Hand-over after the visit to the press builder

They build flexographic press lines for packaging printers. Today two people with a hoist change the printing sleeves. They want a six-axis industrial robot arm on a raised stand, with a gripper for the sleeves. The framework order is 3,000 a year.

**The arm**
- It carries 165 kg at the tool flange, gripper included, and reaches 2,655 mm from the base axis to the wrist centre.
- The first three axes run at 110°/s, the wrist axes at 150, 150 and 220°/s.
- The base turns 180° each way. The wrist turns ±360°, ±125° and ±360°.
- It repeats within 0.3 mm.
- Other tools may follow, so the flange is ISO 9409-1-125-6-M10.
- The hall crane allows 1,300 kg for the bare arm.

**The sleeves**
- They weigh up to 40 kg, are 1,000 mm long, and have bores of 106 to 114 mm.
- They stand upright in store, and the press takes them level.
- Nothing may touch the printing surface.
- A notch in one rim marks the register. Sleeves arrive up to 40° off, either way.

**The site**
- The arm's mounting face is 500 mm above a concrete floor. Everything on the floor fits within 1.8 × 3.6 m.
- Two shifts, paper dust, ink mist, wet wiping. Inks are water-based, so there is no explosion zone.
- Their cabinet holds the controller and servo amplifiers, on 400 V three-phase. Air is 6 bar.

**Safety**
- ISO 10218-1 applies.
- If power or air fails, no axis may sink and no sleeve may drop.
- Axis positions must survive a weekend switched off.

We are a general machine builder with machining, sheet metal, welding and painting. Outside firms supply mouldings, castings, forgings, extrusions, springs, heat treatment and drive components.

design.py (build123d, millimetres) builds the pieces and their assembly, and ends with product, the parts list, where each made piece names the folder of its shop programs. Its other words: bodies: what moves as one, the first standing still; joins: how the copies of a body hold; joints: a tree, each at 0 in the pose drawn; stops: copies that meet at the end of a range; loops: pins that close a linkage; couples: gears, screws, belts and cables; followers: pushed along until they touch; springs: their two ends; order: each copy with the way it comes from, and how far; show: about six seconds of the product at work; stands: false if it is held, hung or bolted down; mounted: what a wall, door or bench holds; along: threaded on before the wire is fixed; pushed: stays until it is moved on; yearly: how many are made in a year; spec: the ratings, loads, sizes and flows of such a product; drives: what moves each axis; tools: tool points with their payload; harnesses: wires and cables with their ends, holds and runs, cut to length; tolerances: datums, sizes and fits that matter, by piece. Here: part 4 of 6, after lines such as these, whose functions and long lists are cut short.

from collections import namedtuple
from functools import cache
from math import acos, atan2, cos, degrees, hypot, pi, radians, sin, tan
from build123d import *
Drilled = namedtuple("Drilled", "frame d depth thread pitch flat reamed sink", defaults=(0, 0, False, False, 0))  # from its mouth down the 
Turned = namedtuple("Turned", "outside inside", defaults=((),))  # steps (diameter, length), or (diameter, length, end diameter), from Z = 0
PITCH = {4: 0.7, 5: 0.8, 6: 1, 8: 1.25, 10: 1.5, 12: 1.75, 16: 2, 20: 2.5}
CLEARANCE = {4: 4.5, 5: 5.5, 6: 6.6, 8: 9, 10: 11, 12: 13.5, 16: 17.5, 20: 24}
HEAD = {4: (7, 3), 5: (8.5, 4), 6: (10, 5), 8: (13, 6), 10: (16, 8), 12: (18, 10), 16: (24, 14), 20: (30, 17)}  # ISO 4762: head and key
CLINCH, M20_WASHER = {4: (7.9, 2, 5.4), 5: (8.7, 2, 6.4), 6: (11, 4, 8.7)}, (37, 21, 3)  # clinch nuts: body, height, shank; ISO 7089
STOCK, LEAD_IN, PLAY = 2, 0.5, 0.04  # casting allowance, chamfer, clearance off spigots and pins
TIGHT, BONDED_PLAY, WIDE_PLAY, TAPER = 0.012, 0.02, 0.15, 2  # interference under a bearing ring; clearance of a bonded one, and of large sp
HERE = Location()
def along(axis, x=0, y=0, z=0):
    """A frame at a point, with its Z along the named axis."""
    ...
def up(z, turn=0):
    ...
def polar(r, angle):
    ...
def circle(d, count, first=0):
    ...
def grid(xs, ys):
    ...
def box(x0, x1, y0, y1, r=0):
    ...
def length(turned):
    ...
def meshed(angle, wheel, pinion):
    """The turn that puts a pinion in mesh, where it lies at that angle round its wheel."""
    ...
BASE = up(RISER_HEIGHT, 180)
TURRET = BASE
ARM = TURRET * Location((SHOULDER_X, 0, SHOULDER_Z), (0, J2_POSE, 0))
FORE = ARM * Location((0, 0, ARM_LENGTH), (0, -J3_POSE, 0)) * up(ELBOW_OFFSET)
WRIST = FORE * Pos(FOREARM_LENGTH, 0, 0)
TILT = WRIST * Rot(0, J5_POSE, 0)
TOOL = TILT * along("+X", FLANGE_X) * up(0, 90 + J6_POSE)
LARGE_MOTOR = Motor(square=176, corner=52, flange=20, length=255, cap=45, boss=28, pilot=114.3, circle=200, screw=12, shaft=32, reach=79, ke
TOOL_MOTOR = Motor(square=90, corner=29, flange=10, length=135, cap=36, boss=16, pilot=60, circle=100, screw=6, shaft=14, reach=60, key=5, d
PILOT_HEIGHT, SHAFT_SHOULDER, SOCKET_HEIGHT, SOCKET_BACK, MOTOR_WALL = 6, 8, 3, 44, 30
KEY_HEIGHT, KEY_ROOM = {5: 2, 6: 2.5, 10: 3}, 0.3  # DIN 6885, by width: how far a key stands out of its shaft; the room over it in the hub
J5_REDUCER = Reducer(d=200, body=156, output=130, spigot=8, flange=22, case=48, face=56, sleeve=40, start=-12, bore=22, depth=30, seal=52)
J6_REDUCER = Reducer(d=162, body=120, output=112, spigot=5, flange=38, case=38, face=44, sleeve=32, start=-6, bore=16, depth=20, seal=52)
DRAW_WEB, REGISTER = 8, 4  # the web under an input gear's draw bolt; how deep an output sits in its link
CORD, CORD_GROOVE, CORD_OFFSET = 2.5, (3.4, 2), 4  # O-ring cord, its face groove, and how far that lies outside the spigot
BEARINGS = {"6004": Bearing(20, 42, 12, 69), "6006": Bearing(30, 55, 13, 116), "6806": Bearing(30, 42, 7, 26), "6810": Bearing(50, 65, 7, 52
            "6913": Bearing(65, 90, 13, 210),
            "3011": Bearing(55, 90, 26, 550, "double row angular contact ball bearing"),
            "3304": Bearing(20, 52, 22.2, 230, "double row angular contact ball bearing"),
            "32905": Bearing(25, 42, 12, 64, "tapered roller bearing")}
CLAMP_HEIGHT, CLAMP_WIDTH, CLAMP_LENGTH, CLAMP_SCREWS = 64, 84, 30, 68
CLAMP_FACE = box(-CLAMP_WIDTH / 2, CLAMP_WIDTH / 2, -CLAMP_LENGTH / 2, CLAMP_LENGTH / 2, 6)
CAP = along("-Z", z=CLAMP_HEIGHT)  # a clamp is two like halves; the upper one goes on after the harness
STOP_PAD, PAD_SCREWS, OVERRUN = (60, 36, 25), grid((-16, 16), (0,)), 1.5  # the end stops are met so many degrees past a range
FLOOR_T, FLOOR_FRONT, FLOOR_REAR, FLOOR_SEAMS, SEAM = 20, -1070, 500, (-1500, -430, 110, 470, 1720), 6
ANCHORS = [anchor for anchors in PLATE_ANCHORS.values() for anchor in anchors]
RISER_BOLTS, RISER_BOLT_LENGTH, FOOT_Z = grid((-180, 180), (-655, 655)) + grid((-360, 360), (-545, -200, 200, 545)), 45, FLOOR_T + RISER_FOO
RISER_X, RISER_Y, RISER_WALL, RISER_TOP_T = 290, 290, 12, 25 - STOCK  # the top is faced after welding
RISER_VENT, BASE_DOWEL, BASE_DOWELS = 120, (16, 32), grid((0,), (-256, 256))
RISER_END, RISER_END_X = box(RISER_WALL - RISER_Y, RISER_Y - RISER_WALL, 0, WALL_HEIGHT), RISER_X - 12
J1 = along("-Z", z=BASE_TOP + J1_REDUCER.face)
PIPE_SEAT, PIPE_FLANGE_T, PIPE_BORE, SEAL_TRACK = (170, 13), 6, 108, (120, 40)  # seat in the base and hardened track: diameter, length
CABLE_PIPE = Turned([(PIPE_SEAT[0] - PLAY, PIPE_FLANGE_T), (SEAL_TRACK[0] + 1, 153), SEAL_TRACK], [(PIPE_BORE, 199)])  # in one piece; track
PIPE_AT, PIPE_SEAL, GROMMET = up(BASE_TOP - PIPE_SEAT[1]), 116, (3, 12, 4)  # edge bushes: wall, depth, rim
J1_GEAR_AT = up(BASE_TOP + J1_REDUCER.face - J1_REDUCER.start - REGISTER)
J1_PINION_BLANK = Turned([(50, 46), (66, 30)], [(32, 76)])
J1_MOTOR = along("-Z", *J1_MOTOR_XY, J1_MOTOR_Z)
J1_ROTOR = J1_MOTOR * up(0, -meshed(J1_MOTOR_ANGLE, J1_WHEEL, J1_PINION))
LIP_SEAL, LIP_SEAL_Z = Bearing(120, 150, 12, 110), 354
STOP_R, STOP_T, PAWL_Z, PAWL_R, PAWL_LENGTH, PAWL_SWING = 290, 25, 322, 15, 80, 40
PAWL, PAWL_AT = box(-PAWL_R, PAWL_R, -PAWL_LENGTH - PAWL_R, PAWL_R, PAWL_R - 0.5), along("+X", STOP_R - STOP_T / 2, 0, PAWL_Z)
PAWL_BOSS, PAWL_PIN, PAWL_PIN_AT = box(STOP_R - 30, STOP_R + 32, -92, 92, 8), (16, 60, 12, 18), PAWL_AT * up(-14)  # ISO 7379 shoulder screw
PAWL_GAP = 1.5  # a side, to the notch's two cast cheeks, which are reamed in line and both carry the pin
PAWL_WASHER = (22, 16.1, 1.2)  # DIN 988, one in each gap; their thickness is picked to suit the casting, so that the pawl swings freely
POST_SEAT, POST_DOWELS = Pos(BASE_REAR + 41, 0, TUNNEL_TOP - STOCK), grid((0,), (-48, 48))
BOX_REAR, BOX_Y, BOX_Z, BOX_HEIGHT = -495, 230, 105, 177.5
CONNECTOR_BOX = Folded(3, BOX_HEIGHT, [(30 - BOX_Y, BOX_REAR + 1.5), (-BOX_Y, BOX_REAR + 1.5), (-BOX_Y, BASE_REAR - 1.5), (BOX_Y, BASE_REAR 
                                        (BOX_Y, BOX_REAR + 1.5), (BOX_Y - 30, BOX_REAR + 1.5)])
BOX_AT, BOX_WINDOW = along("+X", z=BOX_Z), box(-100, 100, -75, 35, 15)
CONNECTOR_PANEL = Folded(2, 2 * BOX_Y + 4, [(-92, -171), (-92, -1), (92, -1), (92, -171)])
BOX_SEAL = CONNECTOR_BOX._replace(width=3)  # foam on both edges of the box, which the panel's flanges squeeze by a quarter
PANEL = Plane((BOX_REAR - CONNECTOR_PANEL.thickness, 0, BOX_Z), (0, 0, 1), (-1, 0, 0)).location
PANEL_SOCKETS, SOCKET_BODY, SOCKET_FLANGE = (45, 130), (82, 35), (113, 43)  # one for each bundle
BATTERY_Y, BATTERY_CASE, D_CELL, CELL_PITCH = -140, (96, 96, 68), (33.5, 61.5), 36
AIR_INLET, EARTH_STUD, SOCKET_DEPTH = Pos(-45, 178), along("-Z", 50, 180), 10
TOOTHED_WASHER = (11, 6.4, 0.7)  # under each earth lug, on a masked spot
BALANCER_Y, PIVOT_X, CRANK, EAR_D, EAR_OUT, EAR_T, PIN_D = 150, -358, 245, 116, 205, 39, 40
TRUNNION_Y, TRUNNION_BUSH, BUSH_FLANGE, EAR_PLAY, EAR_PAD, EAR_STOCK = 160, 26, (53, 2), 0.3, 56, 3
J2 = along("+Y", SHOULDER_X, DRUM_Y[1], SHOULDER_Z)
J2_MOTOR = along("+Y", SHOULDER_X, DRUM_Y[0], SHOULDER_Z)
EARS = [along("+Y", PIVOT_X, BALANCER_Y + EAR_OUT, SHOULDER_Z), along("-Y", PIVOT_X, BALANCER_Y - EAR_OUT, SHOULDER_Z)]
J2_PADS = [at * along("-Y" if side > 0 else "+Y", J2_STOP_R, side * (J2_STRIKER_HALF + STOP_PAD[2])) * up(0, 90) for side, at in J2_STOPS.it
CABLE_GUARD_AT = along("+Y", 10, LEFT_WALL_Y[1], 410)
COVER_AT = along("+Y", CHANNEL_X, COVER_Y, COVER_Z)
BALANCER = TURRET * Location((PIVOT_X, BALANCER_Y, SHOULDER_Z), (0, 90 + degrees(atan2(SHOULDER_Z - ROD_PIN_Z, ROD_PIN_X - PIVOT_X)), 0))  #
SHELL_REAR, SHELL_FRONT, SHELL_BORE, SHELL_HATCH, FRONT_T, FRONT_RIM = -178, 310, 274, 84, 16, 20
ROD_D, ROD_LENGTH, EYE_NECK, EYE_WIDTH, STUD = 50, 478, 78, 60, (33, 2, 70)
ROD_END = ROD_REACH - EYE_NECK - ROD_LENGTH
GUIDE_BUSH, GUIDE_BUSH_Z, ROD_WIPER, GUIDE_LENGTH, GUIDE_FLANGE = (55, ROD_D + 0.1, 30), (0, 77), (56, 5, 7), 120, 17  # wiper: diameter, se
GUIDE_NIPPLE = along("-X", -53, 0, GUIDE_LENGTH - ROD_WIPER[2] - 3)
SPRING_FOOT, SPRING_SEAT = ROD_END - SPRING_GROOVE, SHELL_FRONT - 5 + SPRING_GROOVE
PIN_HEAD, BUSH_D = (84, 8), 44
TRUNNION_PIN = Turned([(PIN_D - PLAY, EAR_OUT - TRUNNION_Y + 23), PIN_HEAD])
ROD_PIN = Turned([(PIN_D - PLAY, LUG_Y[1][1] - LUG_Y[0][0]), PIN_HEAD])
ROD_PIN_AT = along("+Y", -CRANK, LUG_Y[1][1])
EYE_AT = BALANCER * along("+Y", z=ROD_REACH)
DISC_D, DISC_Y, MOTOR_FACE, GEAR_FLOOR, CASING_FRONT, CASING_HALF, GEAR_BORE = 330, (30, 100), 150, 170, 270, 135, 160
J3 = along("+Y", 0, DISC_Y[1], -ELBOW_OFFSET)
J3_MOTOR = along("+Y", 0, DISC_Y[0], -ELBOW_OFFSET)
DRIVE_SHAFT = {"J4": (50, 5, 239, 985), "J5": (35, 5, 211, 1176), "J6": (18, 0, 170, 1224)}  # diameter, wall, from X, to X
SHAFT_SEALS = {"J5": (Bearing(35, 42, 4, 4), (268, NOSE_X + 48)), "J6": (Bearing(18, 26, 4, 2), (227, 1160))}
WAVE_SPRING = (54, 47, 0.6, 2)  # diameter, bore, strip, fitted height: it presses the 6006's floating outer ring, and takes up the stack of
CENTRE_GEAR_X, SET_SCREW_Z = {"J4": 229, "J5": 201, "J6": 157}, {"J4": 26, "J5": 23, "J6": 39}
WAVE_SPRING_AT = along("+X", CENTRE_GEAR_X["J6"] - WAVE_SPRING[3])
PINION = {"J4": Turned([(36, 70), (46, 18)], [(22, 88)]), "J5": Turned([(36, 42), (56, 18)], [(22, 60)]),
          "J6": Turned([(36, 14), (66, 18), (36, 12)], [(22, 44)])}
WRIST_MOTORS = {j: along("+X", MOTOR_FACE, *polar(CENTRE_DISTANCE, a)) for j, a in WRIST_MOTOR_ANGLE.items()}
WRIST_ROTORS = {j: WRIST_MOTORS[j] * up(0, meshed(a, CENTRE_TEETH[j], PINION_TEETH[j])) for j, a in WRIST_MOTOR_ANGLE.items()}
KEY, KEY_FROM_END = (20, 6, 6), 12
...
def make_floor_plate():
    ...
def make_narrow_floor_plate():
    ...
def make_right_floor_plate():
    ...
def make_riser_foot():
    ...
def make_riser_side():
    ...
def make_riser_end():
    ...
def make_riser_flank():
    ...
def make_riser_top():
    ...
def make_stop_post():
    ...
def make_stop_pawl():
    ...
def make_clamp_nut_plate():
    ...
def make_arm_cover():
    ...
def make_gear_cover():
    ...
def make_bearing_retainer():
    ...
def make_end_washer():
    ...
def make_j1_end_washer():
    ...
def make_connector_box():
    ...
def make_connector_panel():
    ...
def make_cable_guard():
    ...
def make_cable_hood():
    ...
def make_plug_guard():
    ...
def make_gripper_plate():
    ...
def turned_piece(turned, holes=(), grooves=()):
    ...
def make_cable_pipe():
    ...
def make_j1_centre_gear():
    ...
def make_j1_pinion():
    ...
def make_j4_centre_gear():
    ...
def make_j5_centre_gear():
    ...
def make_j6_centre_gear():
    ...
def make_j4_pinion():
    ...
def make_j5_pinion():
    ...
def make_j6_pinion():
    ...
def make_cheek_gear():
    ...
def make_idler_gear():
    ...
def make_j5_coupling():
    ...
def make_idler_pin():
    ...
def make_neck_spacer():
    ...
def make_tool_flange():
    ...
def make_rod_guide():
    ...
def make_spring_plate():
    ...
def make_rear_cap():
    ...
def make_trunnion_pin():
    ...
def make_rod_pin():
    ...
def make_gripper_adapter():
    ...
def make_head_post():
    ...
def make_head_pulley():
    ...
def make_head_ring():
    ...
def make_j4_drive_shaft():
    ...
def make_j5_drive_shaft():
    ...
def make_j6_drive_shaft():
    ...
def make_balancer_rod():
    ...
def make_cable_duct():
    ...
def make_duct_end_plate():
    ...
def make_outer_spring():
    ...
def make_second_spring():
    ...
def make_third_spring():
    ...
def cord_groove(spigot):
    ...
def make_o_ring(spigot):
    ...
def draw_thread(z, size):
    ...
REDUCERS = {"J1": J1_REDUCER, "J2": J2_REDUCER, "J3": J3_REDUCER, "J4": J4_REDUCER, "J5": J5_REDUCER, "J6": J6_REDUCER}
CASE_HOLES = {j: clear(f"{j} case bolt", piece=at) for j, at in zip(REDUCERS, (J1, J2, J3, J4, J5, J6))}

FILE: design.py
OUTPUT_HOLES = {"J1": tapped("J1 carrier bolt", piece=J1),
                "J6": tapped("Flange bolt", piece=J6_OUT) + [Drilled(J6_OUT.inverse() * OUTPUT_DOWEL_AT, OUTPUT_DOWEL[0], OUTPUT_DOWEL[1] / 2 + 0.5)],
                **{j: tapped(f"{j} output bolt", piece=at) for j, at in (("J2", J2_OUT), ("J3", J3_OUT), ("J4", J4_OUT), ("J5", J5))}}


def main_bearings(reducer, gap):
    """The carrier's skin, with the two rows of its angular contact main bearings."""
    r, rows = reducer.output / 2 + gap, []
    for z in (9, reducer.case - 9):
        rows += [(r, z - 5 - gap), (r + 4, z - 5 - gap), (r + 4, z + 5 + gap), (r, z + 5 + gap)]
    return [(0, -reducer.spigot - 1), (r, -reducer.spigot - 1), *rows, (r, reducer.face - LEAD_IN), (r - LEAD_IN, reducer.face), (0, reducer.face)]


def input_skin(reducer, gap, end):
    r, z = reducer.sleeve / 2 + gap, reducer.case / 2
    return [(0, reducer.start), (r, reducer.start), (r, z - 6 - gap), (r + 8, z - 6 - gap), (r + 8, z + 6 + gap), (r, z + 6 + gap), (r, end), (0, end)]


def make_reducer_case(joint):
    reducer = REDUCERS[joint]
    steps = [(reducer.body - PLAY, reducer.spigot), (reducer.d, reducer.flange), (reducer.body, reducer.case - reducer.flange)]
    with BuildPart() as case:
        revolve(up(-reducer.spigot) * section(Turned([step for step in steps if step[1]])), Axis.Z)
        add([spun(main_bearings(reducer, PLAY)), cord_groove(reducer.body)], mode=Mode.SUBTRACT)
        drill(CASE_HOLES[joint])
    return case.part


def make_reducer_output(joint):
    reducer = REDUCERS[joint]
    with BuildPart() as carrier:
        add(spun(main_bearings(reducer, -PLAY / 2)))
        split(bisect_by=Plane.XY.offset(-reducer.spigot))
        hollow([spun(input_skin(reducer, PLAY, reducer.face)), up(reducer.face) * cord_groove(reducer.seal)])
        drill(OUTPUT_HOLES[joint])
    return carrier.part


def make_reducer_input(joint):
    reducer = REDUCERS[joint]
    end, floor = reducer.face - 6, reducer.start + reducer.depth
    with BuildPart() as gear:
        add(spun(input_skin(reducer, -PLAY / 2, end)))
        if joint == "J1":
            add(disc(reducer.bore, reducer.start, end), mode=Mode.SUBTRACT)
            drill(tapped("J1 gear screw", piece=J1))
            return gear.part
        large = reducer.bore == LARGE_MOTOR.shaft
        if large:
            add(disc(reducer.bore, reducer.start, floor), mode=Mode.SUBTRACT)
            cut_keyway(reducer.bore, LARGE_MOTOR.key, reducer.start, floor)
        else:
            add(funnel(reducer.bore, reducer.start, 1), mode=Mode.SUBTRACT)
            cut_splined_hole(reducer.bore, reducer.start, floor)
        add(disc(42 if joint == "J4" else CLEARANCE[10 if large else 6], floor, end), mode=Mode.SUBTRACT)
        add(disc(24 if large else 14, floor + DRAW_WEB, end), mode=Mode.SUBTRACT)
    return gear.part


# ---------------------------------------------------------------- bought: lapped spiral bevel sets, drawn as pitch cones from their apex
def bevel_cone(radius, mate, back, steps):
    """The half section of a bevel gear, and of the steps (diameter, height reached) of its stem."""
    points = [(0, BEVEL_FACE * mate), (BEVEL_FACE * radius - BEVEL_GAP, BEVEL_FACE * mate), (radius - BEVEL_GAP, mate), (radius - 2, mate + back)]
    for d, z in steps:
        points += [(d / 2, points[-1][1]), (d / 2, z)]
    r, z = points.pop()
    return outline(points + [(r, z - LEAD_IN), (r - LEAD_IN, z), (0, z)], Plane.XZ.location)


J5_STEM = -J5_FLANGE_Y[0] + J5_REDUCER.start
J6_STEM = TILT_FRONT + J6_REDUCER.start - LAY_X
STEM_END = {"J5": J5_STEM + J5_REDUCER.depth - 1, "J6": J6_STEM + J6_REDUCER.depth - 1, "cheek": CHEEK_GEAR_Y + length(CHEEK_GEAR) - 1}
KEY_SEAT = along("+X", BEARINGS["3304"].bore / 2 + KEY_HEIGHT[KEY[1]] - KEY[2], 0, STEM_END["cheek"] - KEY_FROM_END)


def make_j5_bevel_pinion():
    (front, rear), bearing, d = MITRE_BEARINGS, BEARINGS["32905"], COUPLING.outside[0][0]
    with BuildPart() as pinion:
        revolve(bevel_cone(*J5_BEVEL, 6, [(66, -NECK_BEARING_X - SHIM), (55 + TIGHT, NUT_Z["Pinion"] - 1), (55, NUT_Z["Pinion"] + 13), (52.5, PINION_END)]), Axis.Z)
        hollow([disc(bearing.d, 30, front + bearing.width), disc(37.5, 30, PINION_END), disc(bearing.d, rear, PINION_END), disc(43, rear + bearing.width, PINION_END)])
        cut_splined_hole(d, PINION_END - length(COUPLING), PINION_END)
    return pinion.part


def make_j5_bevel_wheel():
    with BuildPart() as wheel:
        revolve(bevel_cone(*J5_BEVEL[::-1], 5, [(36, J5_STEM - SHIM), (J5_REDUCER.bore, STEM_END["J5"])]), Axis.Z)
        cut_teeth(spline(J5_REDUCER.bore, J5_STEM + 1, STEM_END["J5"]))
        drill(draw_thread(STEM_END["J5"], 6))
    return wheel.part


def make_j6_shaft_mitre():
    d = DRIVE_SHAFT["J6"][0]
    with BuildPart() as mitre:
        revolve(bevel_cone(MITRE, MITRE, 3, [(32, MITRE_BEARINGS[0] - SHIM), (25 + TIGHT, NUT_Z["Mitre"] - 1), (25, MITRE_END)]), Axis.Z)
        add(funnel(d, MITRE_END, -1), mode=Mode.SUBTRACT)
        cut_splined_hole(d, MITRE_END - 41, MITRE_END)
    return mitre.part


def make_cheek_mitre():
    with BuildPart() as mitre:
        revolve(bevel_cone(MITRE, MITRE, 3, [(27, RETAINER_Y - BEARINGS["3304"].width - SHIM), (20, STEM_END["cheek"])]), Axis.Z)
        add(KEY_SEAT * make_key(), mode=Mode.SUBTRACT)
        drill(draw_thread(STEM_END["cheek"], 6))
    return mitre.part


def make_j6_input_mitre():
    with BuildPart() as mitre:
        revolve(bevel_cone(MITRE, MITRE, 3, [(26, J6_STEM - SHIM), (J6_REDUCER.bore, STEM_END["J6"])]), Axis.Z)
        cut_teeth(spline(J6_REDUCER.bore, J6_STEM + 1, STEM_END["J6"]))
        drill(draw_thread(STEM_END["J6"], 6))
    return mitre.part


def make_shim(bore):
    return ring_piece(SHIMS[bore], bore + 0.1, SHIM)


def make_gear_ring():
    return ring_piece(*GEAR_RING)


def make_mitre_lock_nut():
    thread, _, across, width = LOCK_NUTS["Mitre"]
    with BuildPart() as nut:
        revolve(section(Turned([(across + 4, width)], [(thread, width)])), Axis.Z)
        extrude(hexagon(across, 0), width, mode=Mode.INTERSECT)
    return nut.part


def make_pinion_lock_nut():
    thread, _, d, width = LOCK_NUTS["Pinion"]
    with BuildPart() as nut:
        revolve(section(Turned([(d, width)], [(thread, width)])), Axis.Z)
        with PolarLocations(d / 2, 4):
            Box(4, 5, 2 * width, mode=Mode.SUBTRACT)
    return nut.part


# ---------------------------------------------------------------- bought: bearings, seals, fasteners, fittings
def ball_row(bearing, gap):
    """The ring of balls, drawn with the inner ring, as (radius, height) corners."""
    depth, middle = (bearing.d - bearing.bore) / 2, bearing.width / 2
    return box(bearing.bore / 2 + 0.2 * depth, bearing.d / 2 - 0.18 * depth + gap, 0.5 * middle - gap, 1.5 * middle + gap)


def make_inner_ring(number):
    bearing = BEARINGS[number]
    with BuildPart() as ring:
        revolve(section(Turned([(bearing.bore + 0.3 * (bearing.d - bearing.bore), bearing.width)], [(bearing.bore, bearing.width)])), Axis.Z)
        add(spun(ball_row(bearing, 0)))
    return ring.part


def make_outer_ring(number):
    bearing = BEARINGS[number]
    with BuildPart() as ring:
        revolve(section(Turned([(bearing.d, bearing.width)], [(bearing.d - 0.3 * (bearing.d - bearing.bore), bearing.width)])), Axis.Z)
        add(spun(ball_row(bearing, PLAY / 2)), mode=Mode.SUBTRACT)
    return ring.part


def make_idler_circlip():
    r = CIRCLIP_GROOVE[0] / 2
    eye = r - CIRCLIP_LUG / 2
    eyes = [polar(eye, side * (90 - degrees(acos((CIRCLIP_GAP + CIRCLIP_LUG) / 2 / eye)))) for side in (-1, 1)]
    with BuildPart() as circlip:
        with BuildSketch():
            Circle(r)
            with Locations((CIRCLIP_OFFSET, 0)):
                Circle(r - CIRCLIP_BACK + CIRCLIP_OFFSET, mode=Mode.SUBTRACT)
            with Locations((r, 0)):
                Rectangle(2 * CIRCLIP_LUG, CIRCLIP_GAP + 2 * CIRCLIP_LUG)
                Rectangle(2 * r, CIRCLIP_GAP, mode=Mode.SUBTRACT)
            Circle(r, mode=Mode.INTERSECT)
            with Locations(*eyes):
                Circle(CIRCLIP_HOLE / 2, mode=Mode.SUBTRACT)
        extrude(amount=CIRCLIP_T)
    return circlip.part


def make_wave_spring():
    """Four waves, drawn a tenth into the seat and the ring that they press on."""
    d, bore, strip, height = WAVE_SPRING
    lifts = [(a, height / 2 + (height + 0.2 - strip) / 2 * cos(radians(4 * a))) for a in range(0, 91, 15)]
    sections = [outline(box(bore / 2, d / 2, z - strip / 2, z + strip / 2), up(0, a) * Plane.XZ.location) for a, z in lifts]
    with BuildPart() as wave:
        loft(sections)
    with BuildPart() as spring:
        with PolarLocations(0, 4):
            add(wave.part)
    return spring.part


def make_lip_seal(sizes):
    r, outer, width, wall = sizes.bore / 2 - 0.3, sizes.d / 2 + 0.04, sizes.width, min(3, 0.3 * sizes.width)  # lip and skin press on track and bore
    with BuildPart() as seal:
        revolve(outline([(r, wall / 3), (r + wall, wall / 3), (r + 4 * wall / 3, width - wall), (outer - wall, width - wall), (outer - wall, 0), (outer, 0), (outer, width),
                         (r + max(wall / 3, 0.6), width), (r, 4 * wall / 3)], Plane.XZ.location), Axis.Z)
    return seal.part


def make_bush(width):
    return ring_piece(BUSH_D, PIN_D, width)


def make_trunnion_bush():
    with BuildPart() as bush:
        add(make_bush(TRUNNION_BUSH))
        add(up(TRUNNION_BUSH - BUSH_FLANGE[1]) * ring_piece(BUSH_FLANGE[0], PIN_D, BUSH_FLANGE[1]))
    return bush.part


def make_guide_bush():
    return ring_piece(*GUIDE_BUSH)


def make_rod_wiper():
    (d, seat, height), lip = ROD_WIPER, ROD_D / 2 - 0.3
    with BuildPart() as wiper:
        revolve(outline([(lip + 0.8, 0), (d / 2, 0), (d / 2, seat), (lip + 2, seat), (lip + 0.8, height), (lip, height), (lip, height - 1), (lip + 0.8, seat - 1)], Plane.XZ.location), Axis.Z)
    return wiper.part


def hexagon(across, z):
    return outline(circle(across / cos(pi / 6), 6), up(z))


@cache
def make_cap_screw(size, screw_length):
    head, key = HEAD[size]
    with BuildPart() as screw:
        add(spun([(0, -screw_length), (size / 2 - 0.6, -screw_length), (size / 2, 0.6 - screw_length), (size / 2, 0), (head / 2, 0), (head / 2, 0.9 * size),
                  (head / 2 - 0.1 * size, size), (0, size)]))
        extrude(hexagon(key, size), -0.55 * size, mode=Mode.SUBTRACT)
    return screw.part


def make_sunk_screw():
    size, screw_length = SUNK_SCREW
    with BuildPart() as screw:
        add(spun([(0, -screw_length), (size / 2 - 0.6, -screw_length), (size / 2, 0.6 - screw_length), (size / 2, (size - SUNK_HEAD) / 2), (SUNK_HEAD / 2, 0), (0, 0)]))
        extrude(hexagon(4, 0), -2.6, mode=Mode.SUBTRACT)
    return screw.part


def make_m20_bolt(screw_length):
    with BuildPart() as bolt:
        extrude(hexagon(30, 0), 12.5)
        add(spun([(0, 0), (15, 0), (17.4, 1.9), (17.4, 10.6), (15, 12.5), (0, 12.5)]), mode=Mode.INTERSECT)
        add(disc(20, -screw_length, 0))
    return bolt.part


def make_m20_washer():
    return ring_piece(*M20_WASHER)


def make_clinch_nut(size):
    body, height, shank = CLINCH[size]
    with BuildPart() as nut:
        add(spun([(size / 2, -0.9), (shank / 2, -0.9), (shank / 2, 0), (body / 2, 0), (body / 2, height), (size / 2, height)]))
    return nut.part


def make_pipe_grommet():
    (wall, depth, rim), r, outer = GROMMET, PIPE_BORE / 2 - 0.1, SEAL_TRACK[0] / 2 - 0.5
    with BuildPart() as bush:
        add(spun([(r - wall, -depth, 1), (r, -depth), (r, 0), (outer, 0), (outer, rim, 2), (r - wall, rim, rim)]))
    return bush.part


def make_duct_grommet():
    outer, r = MOUTH[0] / 2 - 0.1, MOUTH[1] / 2
    with BuildPart() as bush:
        add(spun([(r, -DUCT_END_T, 1), (outer, -DUCT_END_T), (outer, 0), (r + 11, 0), (r + 11, 12), (r, 12, 10)]))
    return bush.part


def make_cable_gland(thread, bore):
    with BuildPart() as gland:
        add(spun([(0, -GLAND_THREAD), (thread / 2, -GLAND_THREAD), (thread / 2, 20, 2), (0, 20)]))
        extrude(hexagon(thread + 4, 0), 4)
        extrude(hexagon(thread + 4, 7), 9)
        add(disc(bore, -GLAND_THREAD, 20), mode=Mode.SUBTRACT)
    return gland.part


def make_gland_nut(thread):
    with BuildPart() as nut:
        extrude(hexagon(thread + 4, 0), -4)
        add(disc(thread, -4, 0), mode=Mode.SUBTRACT)
    return nut.part


def make_set_screw(size):
    with BuildPart() as screw:
        add(disc(size, -6, 0))
        extrude(hexagon(size / 2, 0), -2, mode=Mode.SUBTRACT)
    return screw.part


def make_key():
    with BuildPart() as key:
        with BuildSketch():
            SlotOverall(KEY[0], KEY[1], rotation=90)
        extrude(amount=KEY[2])
    return key.part


def make_dowel(d, dowel_length):
    end = min(0.1 * d, 2)
    return turned_piece(Turned([(d - 2 * end, end, d), (d, dowel_length - 2 * end), (d, end, d - 2 * end)]))


def make_diamond_pin(d, pin_length):
    """Its lower half is pressed in. Its upper half slips, and bears only across X: it clocks a piece without fighting the spigot that centres it."""
    end, head, shank = 0.1 * d, d - PLAY, d + TIGHT
    with BuildPart() as pin:
        revolve(section(Turned([(d - 2 * end, end, shank), (shank, pin_length / 2 - end), (head, pin_length / 2 - end), (head, end, d - 2 * end)])), Axis.Z)
        for side in (-1, 1):
            relief = [(side * x * d, y * d) for x, y in ((0.08, -0.55), (0.6, -0.55), (0.6, 0.55), (0.08, 0.55), (0.42, 0))]
            extrude(outline(relief, up(pin_length / 2)), pin_length, dir=(0, 0, 1), mode=Mode.SUBTRACT)
    return pin.part


def make_grease_nipple(thread=10):
    with BuildPart() as nipple:
        add(spun([(0, -5.5), (thread / 2, -5.5), (thread / 2, 0), (3.2, 4), (2.4, 7.5), (3.25, 9.5), (2, 12), (0, 12)]))
        extrude(hexagon(thread + 1, 0), 4)
    return nipple.part


def make_grease_plug():
    with BuildPart() as plug:
        add(spun([(0, -15), (6, -15), (6, 0), (9, 0), (9, 3, 1), (0, 3)]))
        extrude(hexagon(6, 3), -5, mode=Mode.SUBTRACT)
    return plug.part


def make_stop_pad():
    return flat_piece(box(-STOP_PAD[0] / 2, STOP_PAD[0] / 2, -STOP_PAD[1] / 2, STOP_PAD[1] / 2, 4), STOP_PAD[2], clear("J2 rear pad screw", piece=J2_PADS[0]))


def make_pawl_washer():
    return ring_piece(*PAWL_WASHER)


def make_pawl_pin():
    d, shoulder, thread, thread_length = PAWL_PIN
    with BuildPart() as screw:
        revolve(up(-thread_length) * section(Turned([(thread, thread_length), (d - PLAY, shoulder), (24, 11)])), Axis.Z)
        extrude(hexagon(8, shoulder + 11), -6, mode=Mode.SUBTRACT)
    return screw.part


def make_box_seal():
    with BuildPart() as seal:
        extrude(sheet_edge(BOX_SEAL), BOX_SEAL.width)
    return seal.part


def make_toothed_washer():
    return ring_piece(*TOOTHED_WASHER)


def make_m6_nut():
    with BuildPart() as nut:
        extrude(hexagon(10, 0), 5.2)
        add(disc(6, 0, 5.2), mode=Mode.SUBTRACT)
    return nut.part


def make_clamp_half(bore):
    with BuildPart() as half:
        extrude(outline(CLAMP_FACE), CLAMP_HEIGHT / 2)
        add(disc(bore, -CLAMP_LENGTH, CLAMP_LENGTH, along("+Y", z=CLAMP_HEIGHT / 2)), mode=Mode.SUBTRACT)
        drill(clear("Hood clamp screw", piece=CLAMPS["hood"] * CAP))
    return half.part


def make_panel_socket():
    with BuildPart() as socket:
        Box(*SOCKET_FLANGE, 5, align=(Align.CENTER, Align.CENTER, Align.MIN))
        add(slab(box(-SOCKET_BODY[0] / 2, SOCKET_BODY[0] / 2, -SOCKET_BODY[1] / 2, SOCKET_BODY[1] / 2, 3), -SOCKET_DEPTH, 28))
        add(slab(box(3 - SOCKET_BODY[0] / 2, SOCKET_BODY[0] / 2 - 3, 3 - SOCKET_BODY[1] / 2, SOCKET_BODY[1] / 2 - 3, 2), 14, 28), mode=Mode.SUBTRACT)
        drill(clear("Socket screw", piece=PANEL * Pos(0, PANEL_SOCKETS[0]))[:4])
    return socket.part


CELLS = grid((-CELL_PITCH / 2, CELL_PITCH / 2), (-CELL_PITCH / 2, CELL_PITCH / 2))
BATTERY_AT = PANEL * Pos(0, BATTERY_Y)


def make_battery_case():
    half = BATTERY_CASE[0] / 2
    with BuildPart() as case:
        extrude(outline(box(-half - 14, half + 14, -half + 8, half - 8, 5)), 4)
        extrude(outline(box(-half, half, -half, half, 8)), BATTERY_CASE[2])
        add(disc(28, -8, 0))
        hollow([disc(D_CELL[0] + 1, BATTERY_CASE[2] - D_CELL[1], BATTERY_CASE[2], Pos(x, y)) for x, y in CELLS])
        drill(clear("Battery case screw", piece=BATTERY_AT) + tapped("Battery lid screw", piece=BATTERY_AT))
    return case.part


def make_battery_lid():
    half = BATTERY_CASE[0] / 2
    return flat_piece(box(-half, half, -half, half, 8), 4, clear("Battery lid screw", piece=BATTERY_AT * up(BATTERY_CASE[2])))


def make_cell():
    return turned_piece(Turned([(D_CELL[0], D_CELL[1] - 1.5), (9, 1.5)]))


def make_air_union():
    with BuildPart() as union:
        add(disc(12, -16, 18))
        extrude(hexagon(17, 0), 6)
        add(disc(4, -16, 18), mode=Mode.SUBTRACT)
    return union.part


def make_union_nut():
    with BuildPart() as nut:
        extrude(hexagon(17, 0), -5)
        add(disc(12, -5, 0), mode=Mode.SUBTRACT)
    return nut.part


def clip_centre(name):
    r = CLIPS[name][1] / 2 + CLIP_WALL
    return Pos(0, r + 10, r)


def make_p_clip(name):
    bore, ring = CLIPS[name][1], clip_centre(name) * along("+X")
    with BuildPart() as clip:
        extrude(outline(box(-6, 6, -7, ring.position.Y, 3)), CLIP_TAB)
        add(disc(bore + 2 * CLIP_WALL - 0.2, -8, 8, ring, 1))
        add(disc(bore, -8, 8, ring), mode=Mode.SUBTRACT)
        drill(plain([(0, 0)], CLEARANCE[6], CLIP_TAB))
    return clip.part


def make_duct_plug():
    return turned_piece(Turned([(DUCT_HOLE - 1, PLUG_LIP, DUCT_HOLE + PLUG_LIP), (DUCT_HOLE, DUCT[2]), (DUCT_HOLE + 2 * PLUG_LIP, PLUG_LIP)]))


PULLEY_THREAD = [Drilled(PULLEY_SCREW * up(1), 5, 8, 8, PITCH[5], True)]


def make_motor_pulley():
    with BuildPart() as pulley:
        revolve(section(MOTOR_PULLEY), Axis.Z)
        cut_keyway(TOOL_MOTOR.shaft, TOOL_MOTOR.key, 0, length(MOTOR_PULLEY))
        drill(tooth_spaces("Motor", length(MOTOR_PULLEY) - PULLEY_FACE + 1, PULLEY_FACE))
        add(disc(5, -7, 2, PULLEY_SCREW), mode=Mode.SUBTRACT)
    return pulley.part


def belt_outline(grow):
    large, small = (d / 2 + grow for d in PULLEY_D.values())
    angle = degrees(acos((large - small) / TOOL_MOTOR_X))
    with BuildSketch() as sketch:
        with BuildLine():
            head = CenterArc((0, 0), large, angle, 360 - 2 * angle)
            tail = CenterArc((TOOL_MOTOR_X, 0), small, -angle, 2 * angle)
            Line(head @ 1, tail @ 0)
            Line(tail @ 1, head @ 0)
        make_face()
    return sketch.face()


def make_toothed_belt():
    with BuildPart() as belt:
        extrude(belt_outline(BELT_BACK), BELT_WIDTH, dir=(0, 0, 1))
        extrude(belt_outline(0), BELT_WIDTH, dir=(0, 0, 1), mode=Mode.SUBTRACT)
    return belt.part


def make_head_bearing_ring(ring):
    inside = ring == "inner"
    bore, d = (HEAD_BEARING.bore, sum(BEARING_SHOULDERS) / 2 - 0.06) if inside else (sum(BEARING_SHOULDERS) / 2, HEAD_BEARING.d)
    return turned_piece(Turned([(d, HEAD_BEARING.width)], [(bore, HEAD_BEARING.width)]),
                        plain(SCREWS["Barrel bolt" if inside else "Head bearing screw"].points, CLEARANCE[5], HEAD_BEARING.width))


def make_cylinder_o_ring():
    with BuildPart() as ring:
        Torus((AIR_BORE + AIR_GROOVE[0]) / 4, AIR_CORD / 2)
    return ring.part


def make_rod_seal():
    return ring_piece(*ROD_SEAL)


def make_m6_washer():
    return ring_piece(*M6_WASHER)


def make_lug_pad():
    return flat_piece(box(GRIP_LUG[1][0], GRIP_LUG[1][0] + LUG_PAD_T, 1, LUG_LENGTH - 1), LUG_T)


def make_air_tee():
    reach, height = ELBOW
    with BuildPart() as tee:
        add(disc(10, -7, 0))
        extrude(hexagon(14, 0), 6)
        add([disc(13, 6, height + 7, edge=2), disc(11, -reach, reach, along("+X", z=height), 1)])
        add([disc(3, -7, height + 2), disc(2.5, -reach, reach, along("+X", z=height))], mode=Mode.SUBTRACT)
    return tee.part


def make_check_valve():
    (reach, height), (d, top, pilot) = ELBOW, CHECK_VALVE
    with BuildPart() as valve:
        add(disc(10, -7, 0))
        extrude(hexagon(14, 0), 6)
        add([disc(d, 6, top, edge=2), disc(11, 0, reach, along("+X", z=height), 1), disc(11, 0, reach, along("-X", z=pilot), 1)])
        add([disc(3, -7, height + 2), disc(2.5, 0, reach, along("+X", z=height)), disc(2.5, 0, reach, along("-X", z=pilot))], mode=Mode.SUBTRACT)
    return valve.part


def make_grip_valve():
    return flat_piece(VALVE, VALVE_HEIGHT, tapped("Valve screw", piece=VALVE_AT))


def make_register_sensor():
    return flat_piece(SENSOR, SENSOR_T, clear("Sensor screw", piece=SENSOR_AT))


# ---------------------------------------------------------------- where the copies stand
WRIST_AXES = ("J4", "J5", "J6")
MOTOR_AT = {"J1": TURRET * J1_MOTOR * up(0, 90), "J2": TURRET * J2_MOTOR * up(0, 180), "J3": FORE * J3_MOTOR * up(0, 90),
            "J4": FORE * WRIST_MOTORS["J4"] * up(0, 180), "J5": FORE * WRIST_MOTORS["J5"] * up(0, 180), "J6": FORE * WRIST_MOTORS["J6"] * up(0, -90),
            "register": TOOL * TOOL_MOTOR_AT}
ROTOR_AT = {**MOTOR_AT, "J1": TURRET * J1_ROTOR, "J2": TURRET * J2_MOTOR, "J3": FORE * J3_MOTOR, **{j: FORE * WRIST_ROTORS[j] for j in WRIST_AXES}}
REDUCER_AT = {"J1": TURRET * J1, "J2": TURRET * J2, "J3": FORE * J3, "J4": FORE * J4, "J5": WRIST * J5, "J6": TILT * J6}
OUTPUT_AT = {"J1": BASE * J1, "J2": ARM * J2_OUT, "J3": ARM * J3_OUT, "J4": WRIST * J4_OUT, "J5": TILT * J5, "J6": TOOL * J6_OUT}
CROSS_SHAFT, LAY_SHAFT = (TILT * along("+Y", x) * up(0, meshed(angle, IDLER_TEETH, CHEEK_TEETH)) for x, angle in ((0, 270), (LAY_X, 90)))
IDLER_SHAFT, NECK = TILT * along("+Y", IDLER_X), WRIST * along("-X")
GEAR_AT = {j: FORE * along("+X", x) for j, x in CENTRE_GEAR_X.items()}
SHAFT_SEAL_AT = {j: [FORE * along("+X", rear), FORE * along("-X", front)] for j, (_, (rear, front)) in SHAFT_SEALS.items()}
J5_WHEEL_AT, J6_MITRE_AT = WRIST * along("-Y"), TILT * along("+X", LAY_X)
BEARING_AT = {"6006": [GEAR_AT["J6"]], "6806": [GEAR_AT["J5"]], "6810": [GEAR_AT["J4"]], "32905": [NECK * up(z) for z in MITRE_BEARINGS],
              "6913": [FORE * along("+X", CASING_FRONT - 5), WRIST * along("+Y", y=JOURNAL_Y)], "3011": [NECK * up(-NECK_BEARING_X)],
              "3304": [shaft * up(RETAINER_Y - BEARINGS["3304"].width) for shaft in (CROSS_SHAFT, LAY_SHAFT)], "6004": [IDLER_SHAFT * up(RETAINER_Y + 12)]}
KEY_AT = [shaft * KEY_SEAT for shaft in (CROSS_SHAFT, LAY_SHAFT)]
WASHER_AT = [ROTOR_AT[j] * up(SHAFT_SHOULDER + length(PINION[j])) for j in WRIST_AXES]
WASHER_AT += [shaft * up(CHEEK_GEAR_Y + length(CHEEK_GEAR)) for shaft in (CROSS_SHAFT, LAY_SHAFT)] + [IDLER_SHAFT * up(RETAINER_Y + 24)]
CLAMP_LINKS = {"Arm": {"base left": BASE, "deck left": TURRET, "casing": FORE}, "Sleeve": {"deck front": TURRET, "arm low": ARM, "arm high": ARM, "hood": FORE},
               "Shoulder": {"base right": BASE, "deck right": TURRET}, "Wrist": {"gearbox": FORE}}
CLAMP_AT = {bundle: {name: link * CLAMPS[name] for name, link in links.items()} for bundle, links in CLAMP_LINKS.items()}
BATH_LINKS = (TURRET, TURRET, FORE, FORE, TILT, FORE)
MORE_PLUGS = [*[ARM * at for at in HUB_PLUGS], TURRET * J1_VENT, TILT * COVER_VENT]
STUD_AT = BASE * PANEL * EARTH_STUD
UNION_AT = BASE * PANEL * AIR_INLET
MOTOR_NUT_AT = [at * up(-TOOL_MOTOR.flange - PLATE_T) * Rot(180, 0, 0) for at in SCREWS["Tool motor bolt"].places(TOOL)]

GLAND_NUT_AT = [TOOL * at * up(-VALVE_BOX.thickness) for at, *_ in GLANDS.values()]
LUG_PIN_AT = [TOOL * at * Pos(LUG_PIN_R, LUG_PIN_Y, LUG_T / 2) for at in LUG_AT]
AIR_SEAL_AT = [TOOL * up(z + groove + width / 2) for z, [(_, groove, width)] in zip((CYLINDER_CAP_Z, PISTON_Z), AIR_GROOVES.values())]
SOCKET_AT = [*[BASE * PANEL * Pos(0, y) for y in PANEL_SOCKETS], FORE * TOOL_SOCKET]
LUGS_AT = [*SCREWS["Earth screw"].places(BASE), STUD_AT * up(CONNECTOR_PANEL.thickness + TOOTHED_WASHER[2])]
MAIN_AXES, IN_GROOVE = ("J1", "J2", "J3"), CORD_GROOVE[1] / 2
OUTPUT_SEAL_AT = {j: at * up(REDUCERS[j].face - IN_GROOVE) for j, at in OUTPUT_AT.items()}
OUTPUT_SEAL = {"J1": "Base O-ring-1", "J2": "Arm O-ring-1", "J3": "Arm O-ring-2", "J4": "Neck O-ring-1", "J5": "Wrist O-ring-1", "J6": "Wrist O-ring-2"}


def copies(piece, places):
    return [place * piece for place in places]


def screwed(name, link):
    screws = SCREWS[name]
    return copies(make_cap_screw(screws.size, screws.length), screws.places(link))


def halves(bundle):
    return [at * half for half in (HERE, CAP) for at in CLAMP_AT[bundle].values()]


def upright(turn, x, y):
    """A riser plate that stands on the foot, its face through (x, y)."""
    return Location((x, y, FOOT_Z), (0, 0, turn)) * Plane.XZ.location


if __name__ == "__main__":
    assembly = Compound(children=[
        HERE * make_floor_plate(),  # Floor plate-1
        HERE * make_left_floor_plate(),  # Left floor plate-1
        HERE * make_narrow_floor_plate(),  # Narrow floor plate-1
        HERE * make_right_floor_plate(),  # Right floor plate-1
        up(FLOOR_T) * make_riser_foot(),  # Riser foot-1
        *copies(make_riser_side(), [upright(0, 0, RISER_Y), upright(180, 0, -RISER_Y)]),  # Riser side
        *copies(make_riser_end(), [upright(-90, RISER_END_X, 0), upright(90, -RISER_END_X, 0)]),  # Riser end
        *copies(make_riser_flank(), [up(FOOT_Z, turn) * Pos(RISER_Y, 0) for turn in (90, 270)]),  # Riser flank
        *copies(make_side_gusset(), [up(0, turn) * upright(0, RISER_Y, y) for turn, y in grid((90, 270), (RISER_WALL - RISER_END_X, RISER_END_X))]),  # Side gusset
        BASE * up(-RISER_TOP_T) * make_riser_top(),  # Riser top-1
        *copies(make_m20_bolt(FLOOR_T + M20_WASHER[2]), [Pos(x, y, FLOOR_T + M20_WASHER[2]) for x, y in ANCHORS]),  # Anchor bolt
        *copies(make_m20_bolt(RISER_BOLT_LENGTH), [Pos(x, y, FOOT_Z + M20_WASHER[2]) for x, y in RISER_BOLTS]),  # Riser bolt
        *copies(make_m20_washer(), [Pos(x, y, FOOT_Z) for x, y in RISER_BOLTS]),  # Riser washer
        *copies(make_m20_washer(), [Pos(x, y, FLOOR_T) for x, y in ANCHORS] + SCREWS["Base bolt"].places(BASE)),  # M20 washer
        BASE * make_base(),  # Base-1
        *copies(make_dowel(*BASE_DOWEL), [BASE * at * Pos(x, y, -BASE_DOWEL[1] / 2) for at, points in ((HERE, BASE_DOWELS), (POST_SEAT, POST_DOWELS)) for x, y in points]),  # Base dowel
        BASE * POST_SEAT * make_stop_post(),  # Stop post-1
        *copies(make_clamp_nut_plate(), [BASE * at for at in NUT_PLATE_AT]),  # Clamp nut plate
        *copies(make_m20_bolt(SCREWS["Base bolt"].length), SCREWS["Base bolt"].places(BASE * up(M20_WASHER[2]))),  # Base bolt
        BASE * BOX_AT * make_connector_box(),  # Connector box-1
        BASE * PANEL * make_connector_panel(),  # Connector panel-1
        *copies(make_box_seal(), [BASE * BOX_AT * Pos(0, side * (BOX_HEIGHT + BOX_SEAL.width) / 2) for side in (1, -1)]),  # Box seal
        STUD_AT * ring_piece(6, 0, 12),  # Earth stud-1
        *copies(make_toothed_washer(), [at * up(-TOOTHED_WASHER[2]) for at in LUGS_AT]),  # Toothed washer
        LUGS_AT[-1] * make_m6_nut(),  # Earth nut-1
        *copies(make_panel_socket(), SOCKET_AT),  # Panel socket
        UNION_AT * make_air_union(),  # Air union-1
        UNION_AT * up(-CONNECTOR_PANEL.thickness) * make_union_nut(),  # Union nut-1
        BASE * BATTERY_AT * make_battery_case(),  # Battery case-1
        BASE * BATTERY_AT * up(BATTERY_CASE[2]) * make_battery_lid(),  # Battery lid-1
        *copies(make_cell(), [BASE * BATTERY_AT * Pos(x, y, BATTERY_CASE[2] - D_CELL[1]) for x, y in CELLS]),  # Backup cell
        BASE * PIPE_AT * make_cable_pipe(),  # Cable pipe-1
        BASE * PIPE_AT * up(IN_GROOVE) * make_o_ring(PIPE_SEAL),  # Pipe O-ring-1
        BASE * PIPE_AT * up(length(CABLE_PIPE)) * make_pipe_grommet(),  # Pipe grommet-1
        *copies(make_clinch_nut(4), [at for name in PANEL_FITTINGS for at in SCREWS[name].nuts(BASE, CONNECTOR_PANEL)]),  # M4 clinch nut
        *copies(make_clinch_nut(5), SCREWS["Panel screw"].nuts(BASE, CONNECTOR_BOX)),  # M5 clinch nut
        *copies(make_clinch_nut(6), SCREWS["Hood clamp screw"].nuts(FORE, CABLE_HOOD)),  # M6 clinch nut
        *screwed("Left clamp screw", BASE),  # Left clamp screw
        *screwed("Right clamp screw", BASE),  # Right clamp screw
        *screwed("Stop post bolt", BASE),  # Stop post bolt
        *screwed("Box screw", BASE),  # Box screw
        *screwed("Panel screw", BASE),  # Panel screw
        *screwed("Socket screw", BASE),  # Socket screw
        *screwed("Battery case screw", BASE),  # Battery case screw
        *screwed("Battery lid screw", BASE),  # Battery lid screw
        *screwed("Earth screw", BASE),  # Earth screw
        *screwed("Pipe screw", BASE),  # Pipe screw
        *screwed("J1 carrier bolt", BASE),  # J1 carrier bolt
        TURRET * make_turret(),  # Turret-1
        TURRET * up(LIP_SEAL_Z) * make_lip_seal(LIP_SEAL),  # Lip seal-1
        TURRET * J1_GEAR_AT * make_j1_centre_gear(),  # J1 centre gear-1
        ROTOR_AT["J1"] * up(SHAFT_SHOULDER) * make_j1_pinion(),  # J1 pinion-1
        ROTOR_AT["J1"] * up(SHAFT_SHOULDER + length(J1_PINION_BLANK)) * make_j1_end_washer(),  # J1 end washer-1
        TURRET * CABLE_GUARD_AT * make_cable_guard(),  # Cable guard-1
        *copies(make_trunnion_pin(), [TURRET * ear * up(PIN_HEAD[1] - length(TRUNNION_PIN)) for ear in EARS]),  # Trunnion pin
        *copies(make_stop_pad(), [TURRET * at for at in J2_PADS] + [FORE * at for at in J3_PADS]),  # Stop pad
        *copies(make_pawl_washer(), [TURRET * PAWL_AT * up(z) for z in (-PAWL_GAP, STOP_T + PAWL_GAP - PAWL_WASHER[2])]),  # Pawl washer
        TURRET * PAWL_AT * make_stop_pawl(),  # Stop pawl-1
        TURRET * PAWL_PIN_AT * make_pawl_pin(),  # Pawl pin-1
        *screwed("J1 gear screw", TURRET),  # J1 gear screw
        *screwed("J1 case bolt", TURRET),  # J1 case bolt
        *screwed("J1 motor bolt", TURRET),  # J1 motor bolt
        *screwed("J1 draw bolt", TURRET),  # J1 draw bolt
        *screwed("Deck clamp screw", TURRET),  # Deck clamp screw
        *screwed("Cable guard screw", TURRET),  # Cable guard screw
        *screwed("J2 rear pad screw", TURRET),  # J2 rear pad screw
        *screwed("J2 front pad screw", TURRET),  # J2 front pad screw
        *screwed("J2 case bolt", TURRET),  # J2 case bolt
        *screwed("J2 motor bolt", TURRET),  # J2 motor bolt
        *screwed("J2 draw bolt", TURRET),  # J2 draw bolt
        *screwed("Left trunnion screw", TURRET),  # Left trunnion screw
        *screwed("Right trunnion screw", TURRET),  # Right trunnion screw
        ARM * make_lower_arm(),  # Lower arm-1
        ARM * COVER_AT * make_arm_cover(),  # Arm cover-1
        ARM * ROD_PIN_AT * up(PIN_HEAD[1] - length(ROD_PIN)) * make_rod_pin(),  # Rod pin-1
        *screwed("J2 output bolt", ARM),  # J2 output bolt
        *screwed("J3 output bolt", ARM),  # J3 output bolt
        *screwed("Rod pin screw", ARM),  # Rod pin screw
        *screwed("Arm clamp screw", ARM),  # Arm clamp screw
        *screwed("Arm cover screw", ARM),  # Arm cover screw
        BALANCER * make_balancer_shell(),  # Balancer shell-1
        BALANCER * up(SHELL_FRONT) * make_balancer_front_plate(),  # Balancer front plate-1
        BALANCER * GUIDE_AT * make_rod_guide(),  # Rod guide-1
        *copies(make_guide_bush(), [BALANCER * GUIDE_AT * up(z) for z in GUIDE_BUSH_Z]),  # Guide bush
        BALANCER * GUIDE_AT * up(GUIDE_LENGTH - ROD_WIPER[2]) * make_rod_wiper(),  # Rod wiper-1
        BALANCER * GUIDE_AT * GUIDE_NIPPLE * make_grease_nipple(6),  # Guide nipple-1
        BALANCER * CAP_AT * make_rear_cap(),  # Rear cap-1
        BALANCER * up(ROD_END) * make_balancer_rod(),  # Balancer rod-1
        BALANCER * up(ROD_END - SCREWS["Spring plate bolt"].grip) * make_spring_plate(),  # Spring plate-1
        BALANCER * up(SPRING_FOOT) * make_outer_spring(),  # Outer spring-1
        BALANCER * up(SPRING_FOOT) * make_second_spring(),  # Second spring-1
        BALANCER * up(SPRING_FOOT) * make_third_spring(),  # Third spring-1
        BALANCER * up(ROD_END + ROD_LENGTH - STUD[2] / 2) * make_dowel(STUD[0], STUD[2]),  # Rod stud-1
        EYE_AT * make_rod_eye(),  # Rod eye-1
        EYE_AT * up(-EYE_WIDTH / 2) * make_bush(EYE_WIDTH),  # Rod eye bush-1
        *copies(make_trunnion_bush(), [BALANCER * along(axis) * up(TRUNNION_Y + BUSH_FLANGE[1] - TRUNNION_BUSH) for axis in ("+Y", "-Y")]),  # Trunnion bush
        *screwed("Front plate bolt", BALANCER),  # Front plate bolt
        *screwed("Guide screw", BALANCER),  # Guide screw
        *screwed("Rear cap screw", BALANCER),  # Rear cap screw
        *screwed("Spring plate bolt", BALANCER),  # Spring plate bolt
        FORE * make_elbow_casing(),  # Elbow casing-1
        FORE * make_forearm(),  # Forearm-1
        FORE * CABLE_HOOD_AT * make_cable_hood(),  # Cable hood-1
        FORE * PLUG_GUARD_AT * make_plug_guard(),  # Plug guard-1
        FORE * DUCT_AT * make_cable_duct(),  # Cable duct-1
        *copies(make_duct_plug(), [FORE * Pos(x, 0, DUCT_Z + DUCT[1] - DUCT[2] - PLUG_LIP) for x in DUCT_PADS]),  # Duct plug
        FORE * SOCKET_PLATE_AT * make_socket_plate(),  # Socket plate-1
        *copies(make_duct_end_plate(), [FORE * at for at in DUCT_ENDS]),  # Duct end plate
        *copies(make_duct_grommet(), [FORE * at * up(DUCT_END_T) for at in DUCT_ENDS]),  # Duct grommet
        *screwed("Duct front screw", FORE),  # Duct front screw
        *screwed("Duct rear screw", FORE),  # Duct rear screw
        FORE * along("-X", NOSE_SEAL_X + NOSE_SEAL.width) * make_lip_seal(NOSE_SEAL),  # Nose seal-1
        FORE * along("+X", ROOT_SEAL_X) * make_lip_seal(ROOT_SEAL),  # Root seal-1
        GEAR_AT["J4"] * make_j4_centre_gear(),  # J4 centre gear-1
        ROTOR_AT["J4"] * up(SHAFT_SHOULDER) * make_j4_pinion(),  # J4 pinion-1
        FORE * along("+X", DRIVE_SHAFT["J4"][2]) * make_j4_drive_shaft(),  # J4 drive shaft-1
        GEAR_AT["J5"] * make_j5_centre_gear(),  # J5 centre gear-1
        ROTOR_AT["J5"] * up(SHAFT_SHOULDER) * make_j5_pinion(),  # J5 pinion-1
        FORE * along("+X", DRIVE_SHAFT["J5"][2]) * make_j5_drive_shaft(),  # J5 drive shaft-1
        GEAR_AT["J6"] * make_j6_centre_gear(),  # J6 centre gear-1
        ROTOR_AT["J6"] * up(SHAFT_SHOULDER) * make_j6_pinion(),  # J6 pinion-1
        FORE * along("+X", DRIVE_SHAFT["J6"][2]) * make_j6_drive_shaft(),  # J6 drive shaft-1
        *copies(make_lip_seal(SHAFT_SEALS["J5"][0]), SHAFT_SEAL_AT["J5"]),  # J5 shaft seal
        *copies(make_lip_seal(SHAFT_SEALS["J6"][0]), SHAFT_SEAL_AT["J6"]),  # J6 shaft seal
        *copies(make_set_screw(5), [GEAR_AT[j] * along("+X", DRIVE_SHAFT[j][0] / 2 + 6, 0, SET_SCREW_Z[j]) for j in WRIST_AXES]),  # Set screw
        FORE * WAVE_SPRING_AT * make_wave_spring(),  # Wave spring-1
        *copies(make_key(), KEY_AT),  # Key
        *copies(make_end_washer(), WASHER_AT),  # End washer
        *screwed("J3 case bolt", FORE),  # J3 case bolt
        *screwed("J3 motor bolt", FORE),  # J3 motor bolt
        *screwed("J3 draw bolt", FORE),  # J3 draw bolt
        *screwed("J3 lower pad screw", FORE),  # J3 lower pad screw
        *screwed("J3 upper pad screw", FORE),  # J3 upper pad screw
        *screwed("J4 motor bolt", FORE),  # J4 motor bolt
        *screwed("J4 draw bolt", FORE),  # J4 draw bolt
        *screwed("J5 motor bolt", FORE),  # J5 motor bolt
        *screwed("J5 draw bolt", FORE),  # J5 draw bolt
        *screwed("J6 motor bolt", FORE),  # J6 motor bolt
        *screwed("J6 draw bolt", FORE),  # J6 draw bolt
        *screwed("Forearm bolt", FORE),  # Forearm bolt
        *screwed("Hood screw", FORE),  # Hood screw
        *screwed("Hood clamp screw", FORE),  # Hood clamp screw
        *screwed("Casing clamp screw", FORE),  # Casing clamp screw
        *screwed("Gearbox clamp screw", FORE),  # Gearbox clamp screw
        *screwed("Plug guard screw", FORE),  # Plug guard screw
        *copies(make_sunk_screw(), SCREWS["Duct screw"].places(FORE)),  # Duct screw
        *screwed("Socket plate screw", FORE),  # Socket plate screw
        *screwed("Tool socket screw", FORE),  # Tool socket screw
        *screwed("J4 case bolt", FORE),  # J4 case bolt
        WRIST * make_wrist_body(),  # Wrist body-1
        WRIST * WRIST_PLATE_AT * make_wrist_plate(),  # Wrist plate-1
        WRIST * along("+Y", y=KNUCKLE_Y - CHEEK_SEAL.width) * make_lip_seal(CHEEK_SEAL),  # Cheek seal-1
        NECK * up(NUT_Z["Pinion"]) * make_shim(80),  # Neck shim-1
        NECK * up(NUT_Z["Pinion"] + SHIM) * make_neck_spacer(),  # Neck spacer-1
        NECK * make_j5_bevel_pinion(),  # J5 bevel pinion-1
        NECK * up(-NECK_BEARING_X - SHIM) * make_shim(55),  # J5 pinion shim-1
        NECK * up(NUT_Z["Pinion"]) * make_pinion_lock_nut(),  # Pinion lock nut-1
        NECK * up(PINION_END - length(COUPLING)) * make_j5_coupling(),  # J5 coupling-1
        J5_WHEEL_AT * make_j5_bevel_wheel(),  # J5 bevel wheel-1
        J5_WHEEL_AT * up(J5_STEM - SHIM) * make_shim(22),  # J5 wheel shim-1
        NECK * make_j6_shaft_mitre(),  # J6 shaft mitre-1
        NECK * up(MITRE_BEARINGS[0] - SHIM) * make_shim(25),  # Shaft mitre shim-1
        NECK * up(NUT_Z["Mitre"]) * make_mitre_lock_nut(),  # Mitre lock nut-1
        *screwed("J4 output bolt", WRIST),  # J4 output bolt
        *screwed("J5 case bolt", WRIST),  # J5 case bolt
        *screwed("J5 bevel bolt", WRIST),  # J5 bevel bolt
        TILT * make_tilting_housing(),  # Tilting housing-1
        TILT * make_wrist_cheek(),  # Wrist cheek-1
        TILT * GEAR_COVER_AT * make_gear_cover(),  # Gear cover-1
        TILT * GEAR_COVER_AT * up(RETAINER_Y - CASE_Y[1]) * make_bearing_retainer(),  # Bearing retainer-1
        CROSS_SHAFT * make_cheek_mitre(),  # Cross shaft mitre-1
        LAY_SHAFT * make_cheek_mitre(),  # Lay shaft mitre-1
        *copies(make_shim(20), [at * up(-SHIM) for at in BEARING_AT["3304"]]),  # Cheek mitre shim
        J6_MITRE_AT * make_j6_input_mitre(),  # J6 input mitre-1
        J6_MITRE_AT * up(J6_STEM - SHIM) * make_shim(16),  # Input mitre shim-1
        *copies(make_gear_ring(), [shaft * up(RETAINER_Y) for shaft in (CROSS_SHAFT, LAY_SHAFT)]),  # Gear support ring
        *copies(make_cheek_gear(), [shaft * up(CHEEK_GEAR_Y) for shaft in (CROSS_SHAFT, LAY_SHAFT)]),  # Cheek gear
        IDLER_SHAFT * up(CHEEK_GEAR_Y + CHEEK_TEETH.start) * make_idler_gear(),  # Idler gear-1
        IDLER_SHAFT * up(CHEEK_GEAR_Y + CHEEK_TEETH.start + CIRCLIP_Z) * make_idler_circlip(),  # Idler circlip-1
        TILT * IDLER_PIN_AT * make_idler_pin(),  # Idler pin-1
        *copies(make_dowel(CHEEK_DOWEL[0] + TIGHT, CHEEK_DOWEL[1]), [TILT * SCREWS["Cheek bolt"].frame * Pos(x, y, -CHEEK_DOWEL[1] / 2) for x, y in CHEEK_DOWELS]),  # Cheek dowel
        *screwed("J5 output bolt", TILT),  # J5 output bolt
        *screwed("Cheek bolt", TILT),  # Cheek bolt
        *screwed("Retainer screw", TILT),  # Retainer screw
        *screwed("Cheek gear screw", TILT),  # Cheek gear screw
        *screwed("Idler screw", TILT),  # Idler screw
        *screwed("Gear cover screw", TILT),  # Gear cover screw
        *screwed("J6 case bolt", TILT),  # J6 case bolt
        *screwed("J6 bevel bolt", TILT),  # J6 bevel bolt
        TOOL * FLANGE_AT * make_tool_flange(),  # Tool flange-1
        TOOL * OUTPUT_DOWEL_AT * Rot(180, 0, 0) * up(-OUTPUT_DOWEL[1] / 2) * make_diamond_pin(*OUTPUT_DOWEL),  # Output dowel-1
        TOOL * FLANGE_AT * FLANGE_OUTLET * up(-0.5) * make_set_screw(6),  # Flange plug-1
        *copies(make_diamond_pin(*FLANGE_DOWEL), [TOOL * Pos(FLANGE_CIRCLE / 2, 0, z - FLANGE_DOWEL[1] / 2) for z in (0, PLATE_Z)]),  # Flange dowel
        TOOL * ADAPTER_AT * make_gripper_adapter(),  # Gripper adapter-1
        TOOL * up(PLATE_Z) * make_gripper_plate(),  # Gripper plate-1
        *copies(make_head_post(), [TOOL * Pos(x, y, HEAD_Z) for x, y in HEAD_POSTS]),  # Head post
        TOOL * up(RING_Z) * make_head_ring(),  # Head ring-1
        TOOL * up(BEARING_Z) * make_head_bearing_ring("inner"),  # Bearing RU124 inner ring-1
        TOOL * up(BEARING_Z) * make_head_bearing_ring("outer"),  # Bearing RU124 outer ring-1
        TOOL * up(PULLEY_Z) * make_head_pulley(),  # Head pulley-1
        TOOL * MOTOR_PULLEY_AT * make_motor_pulley(),  # Motor pulley-1
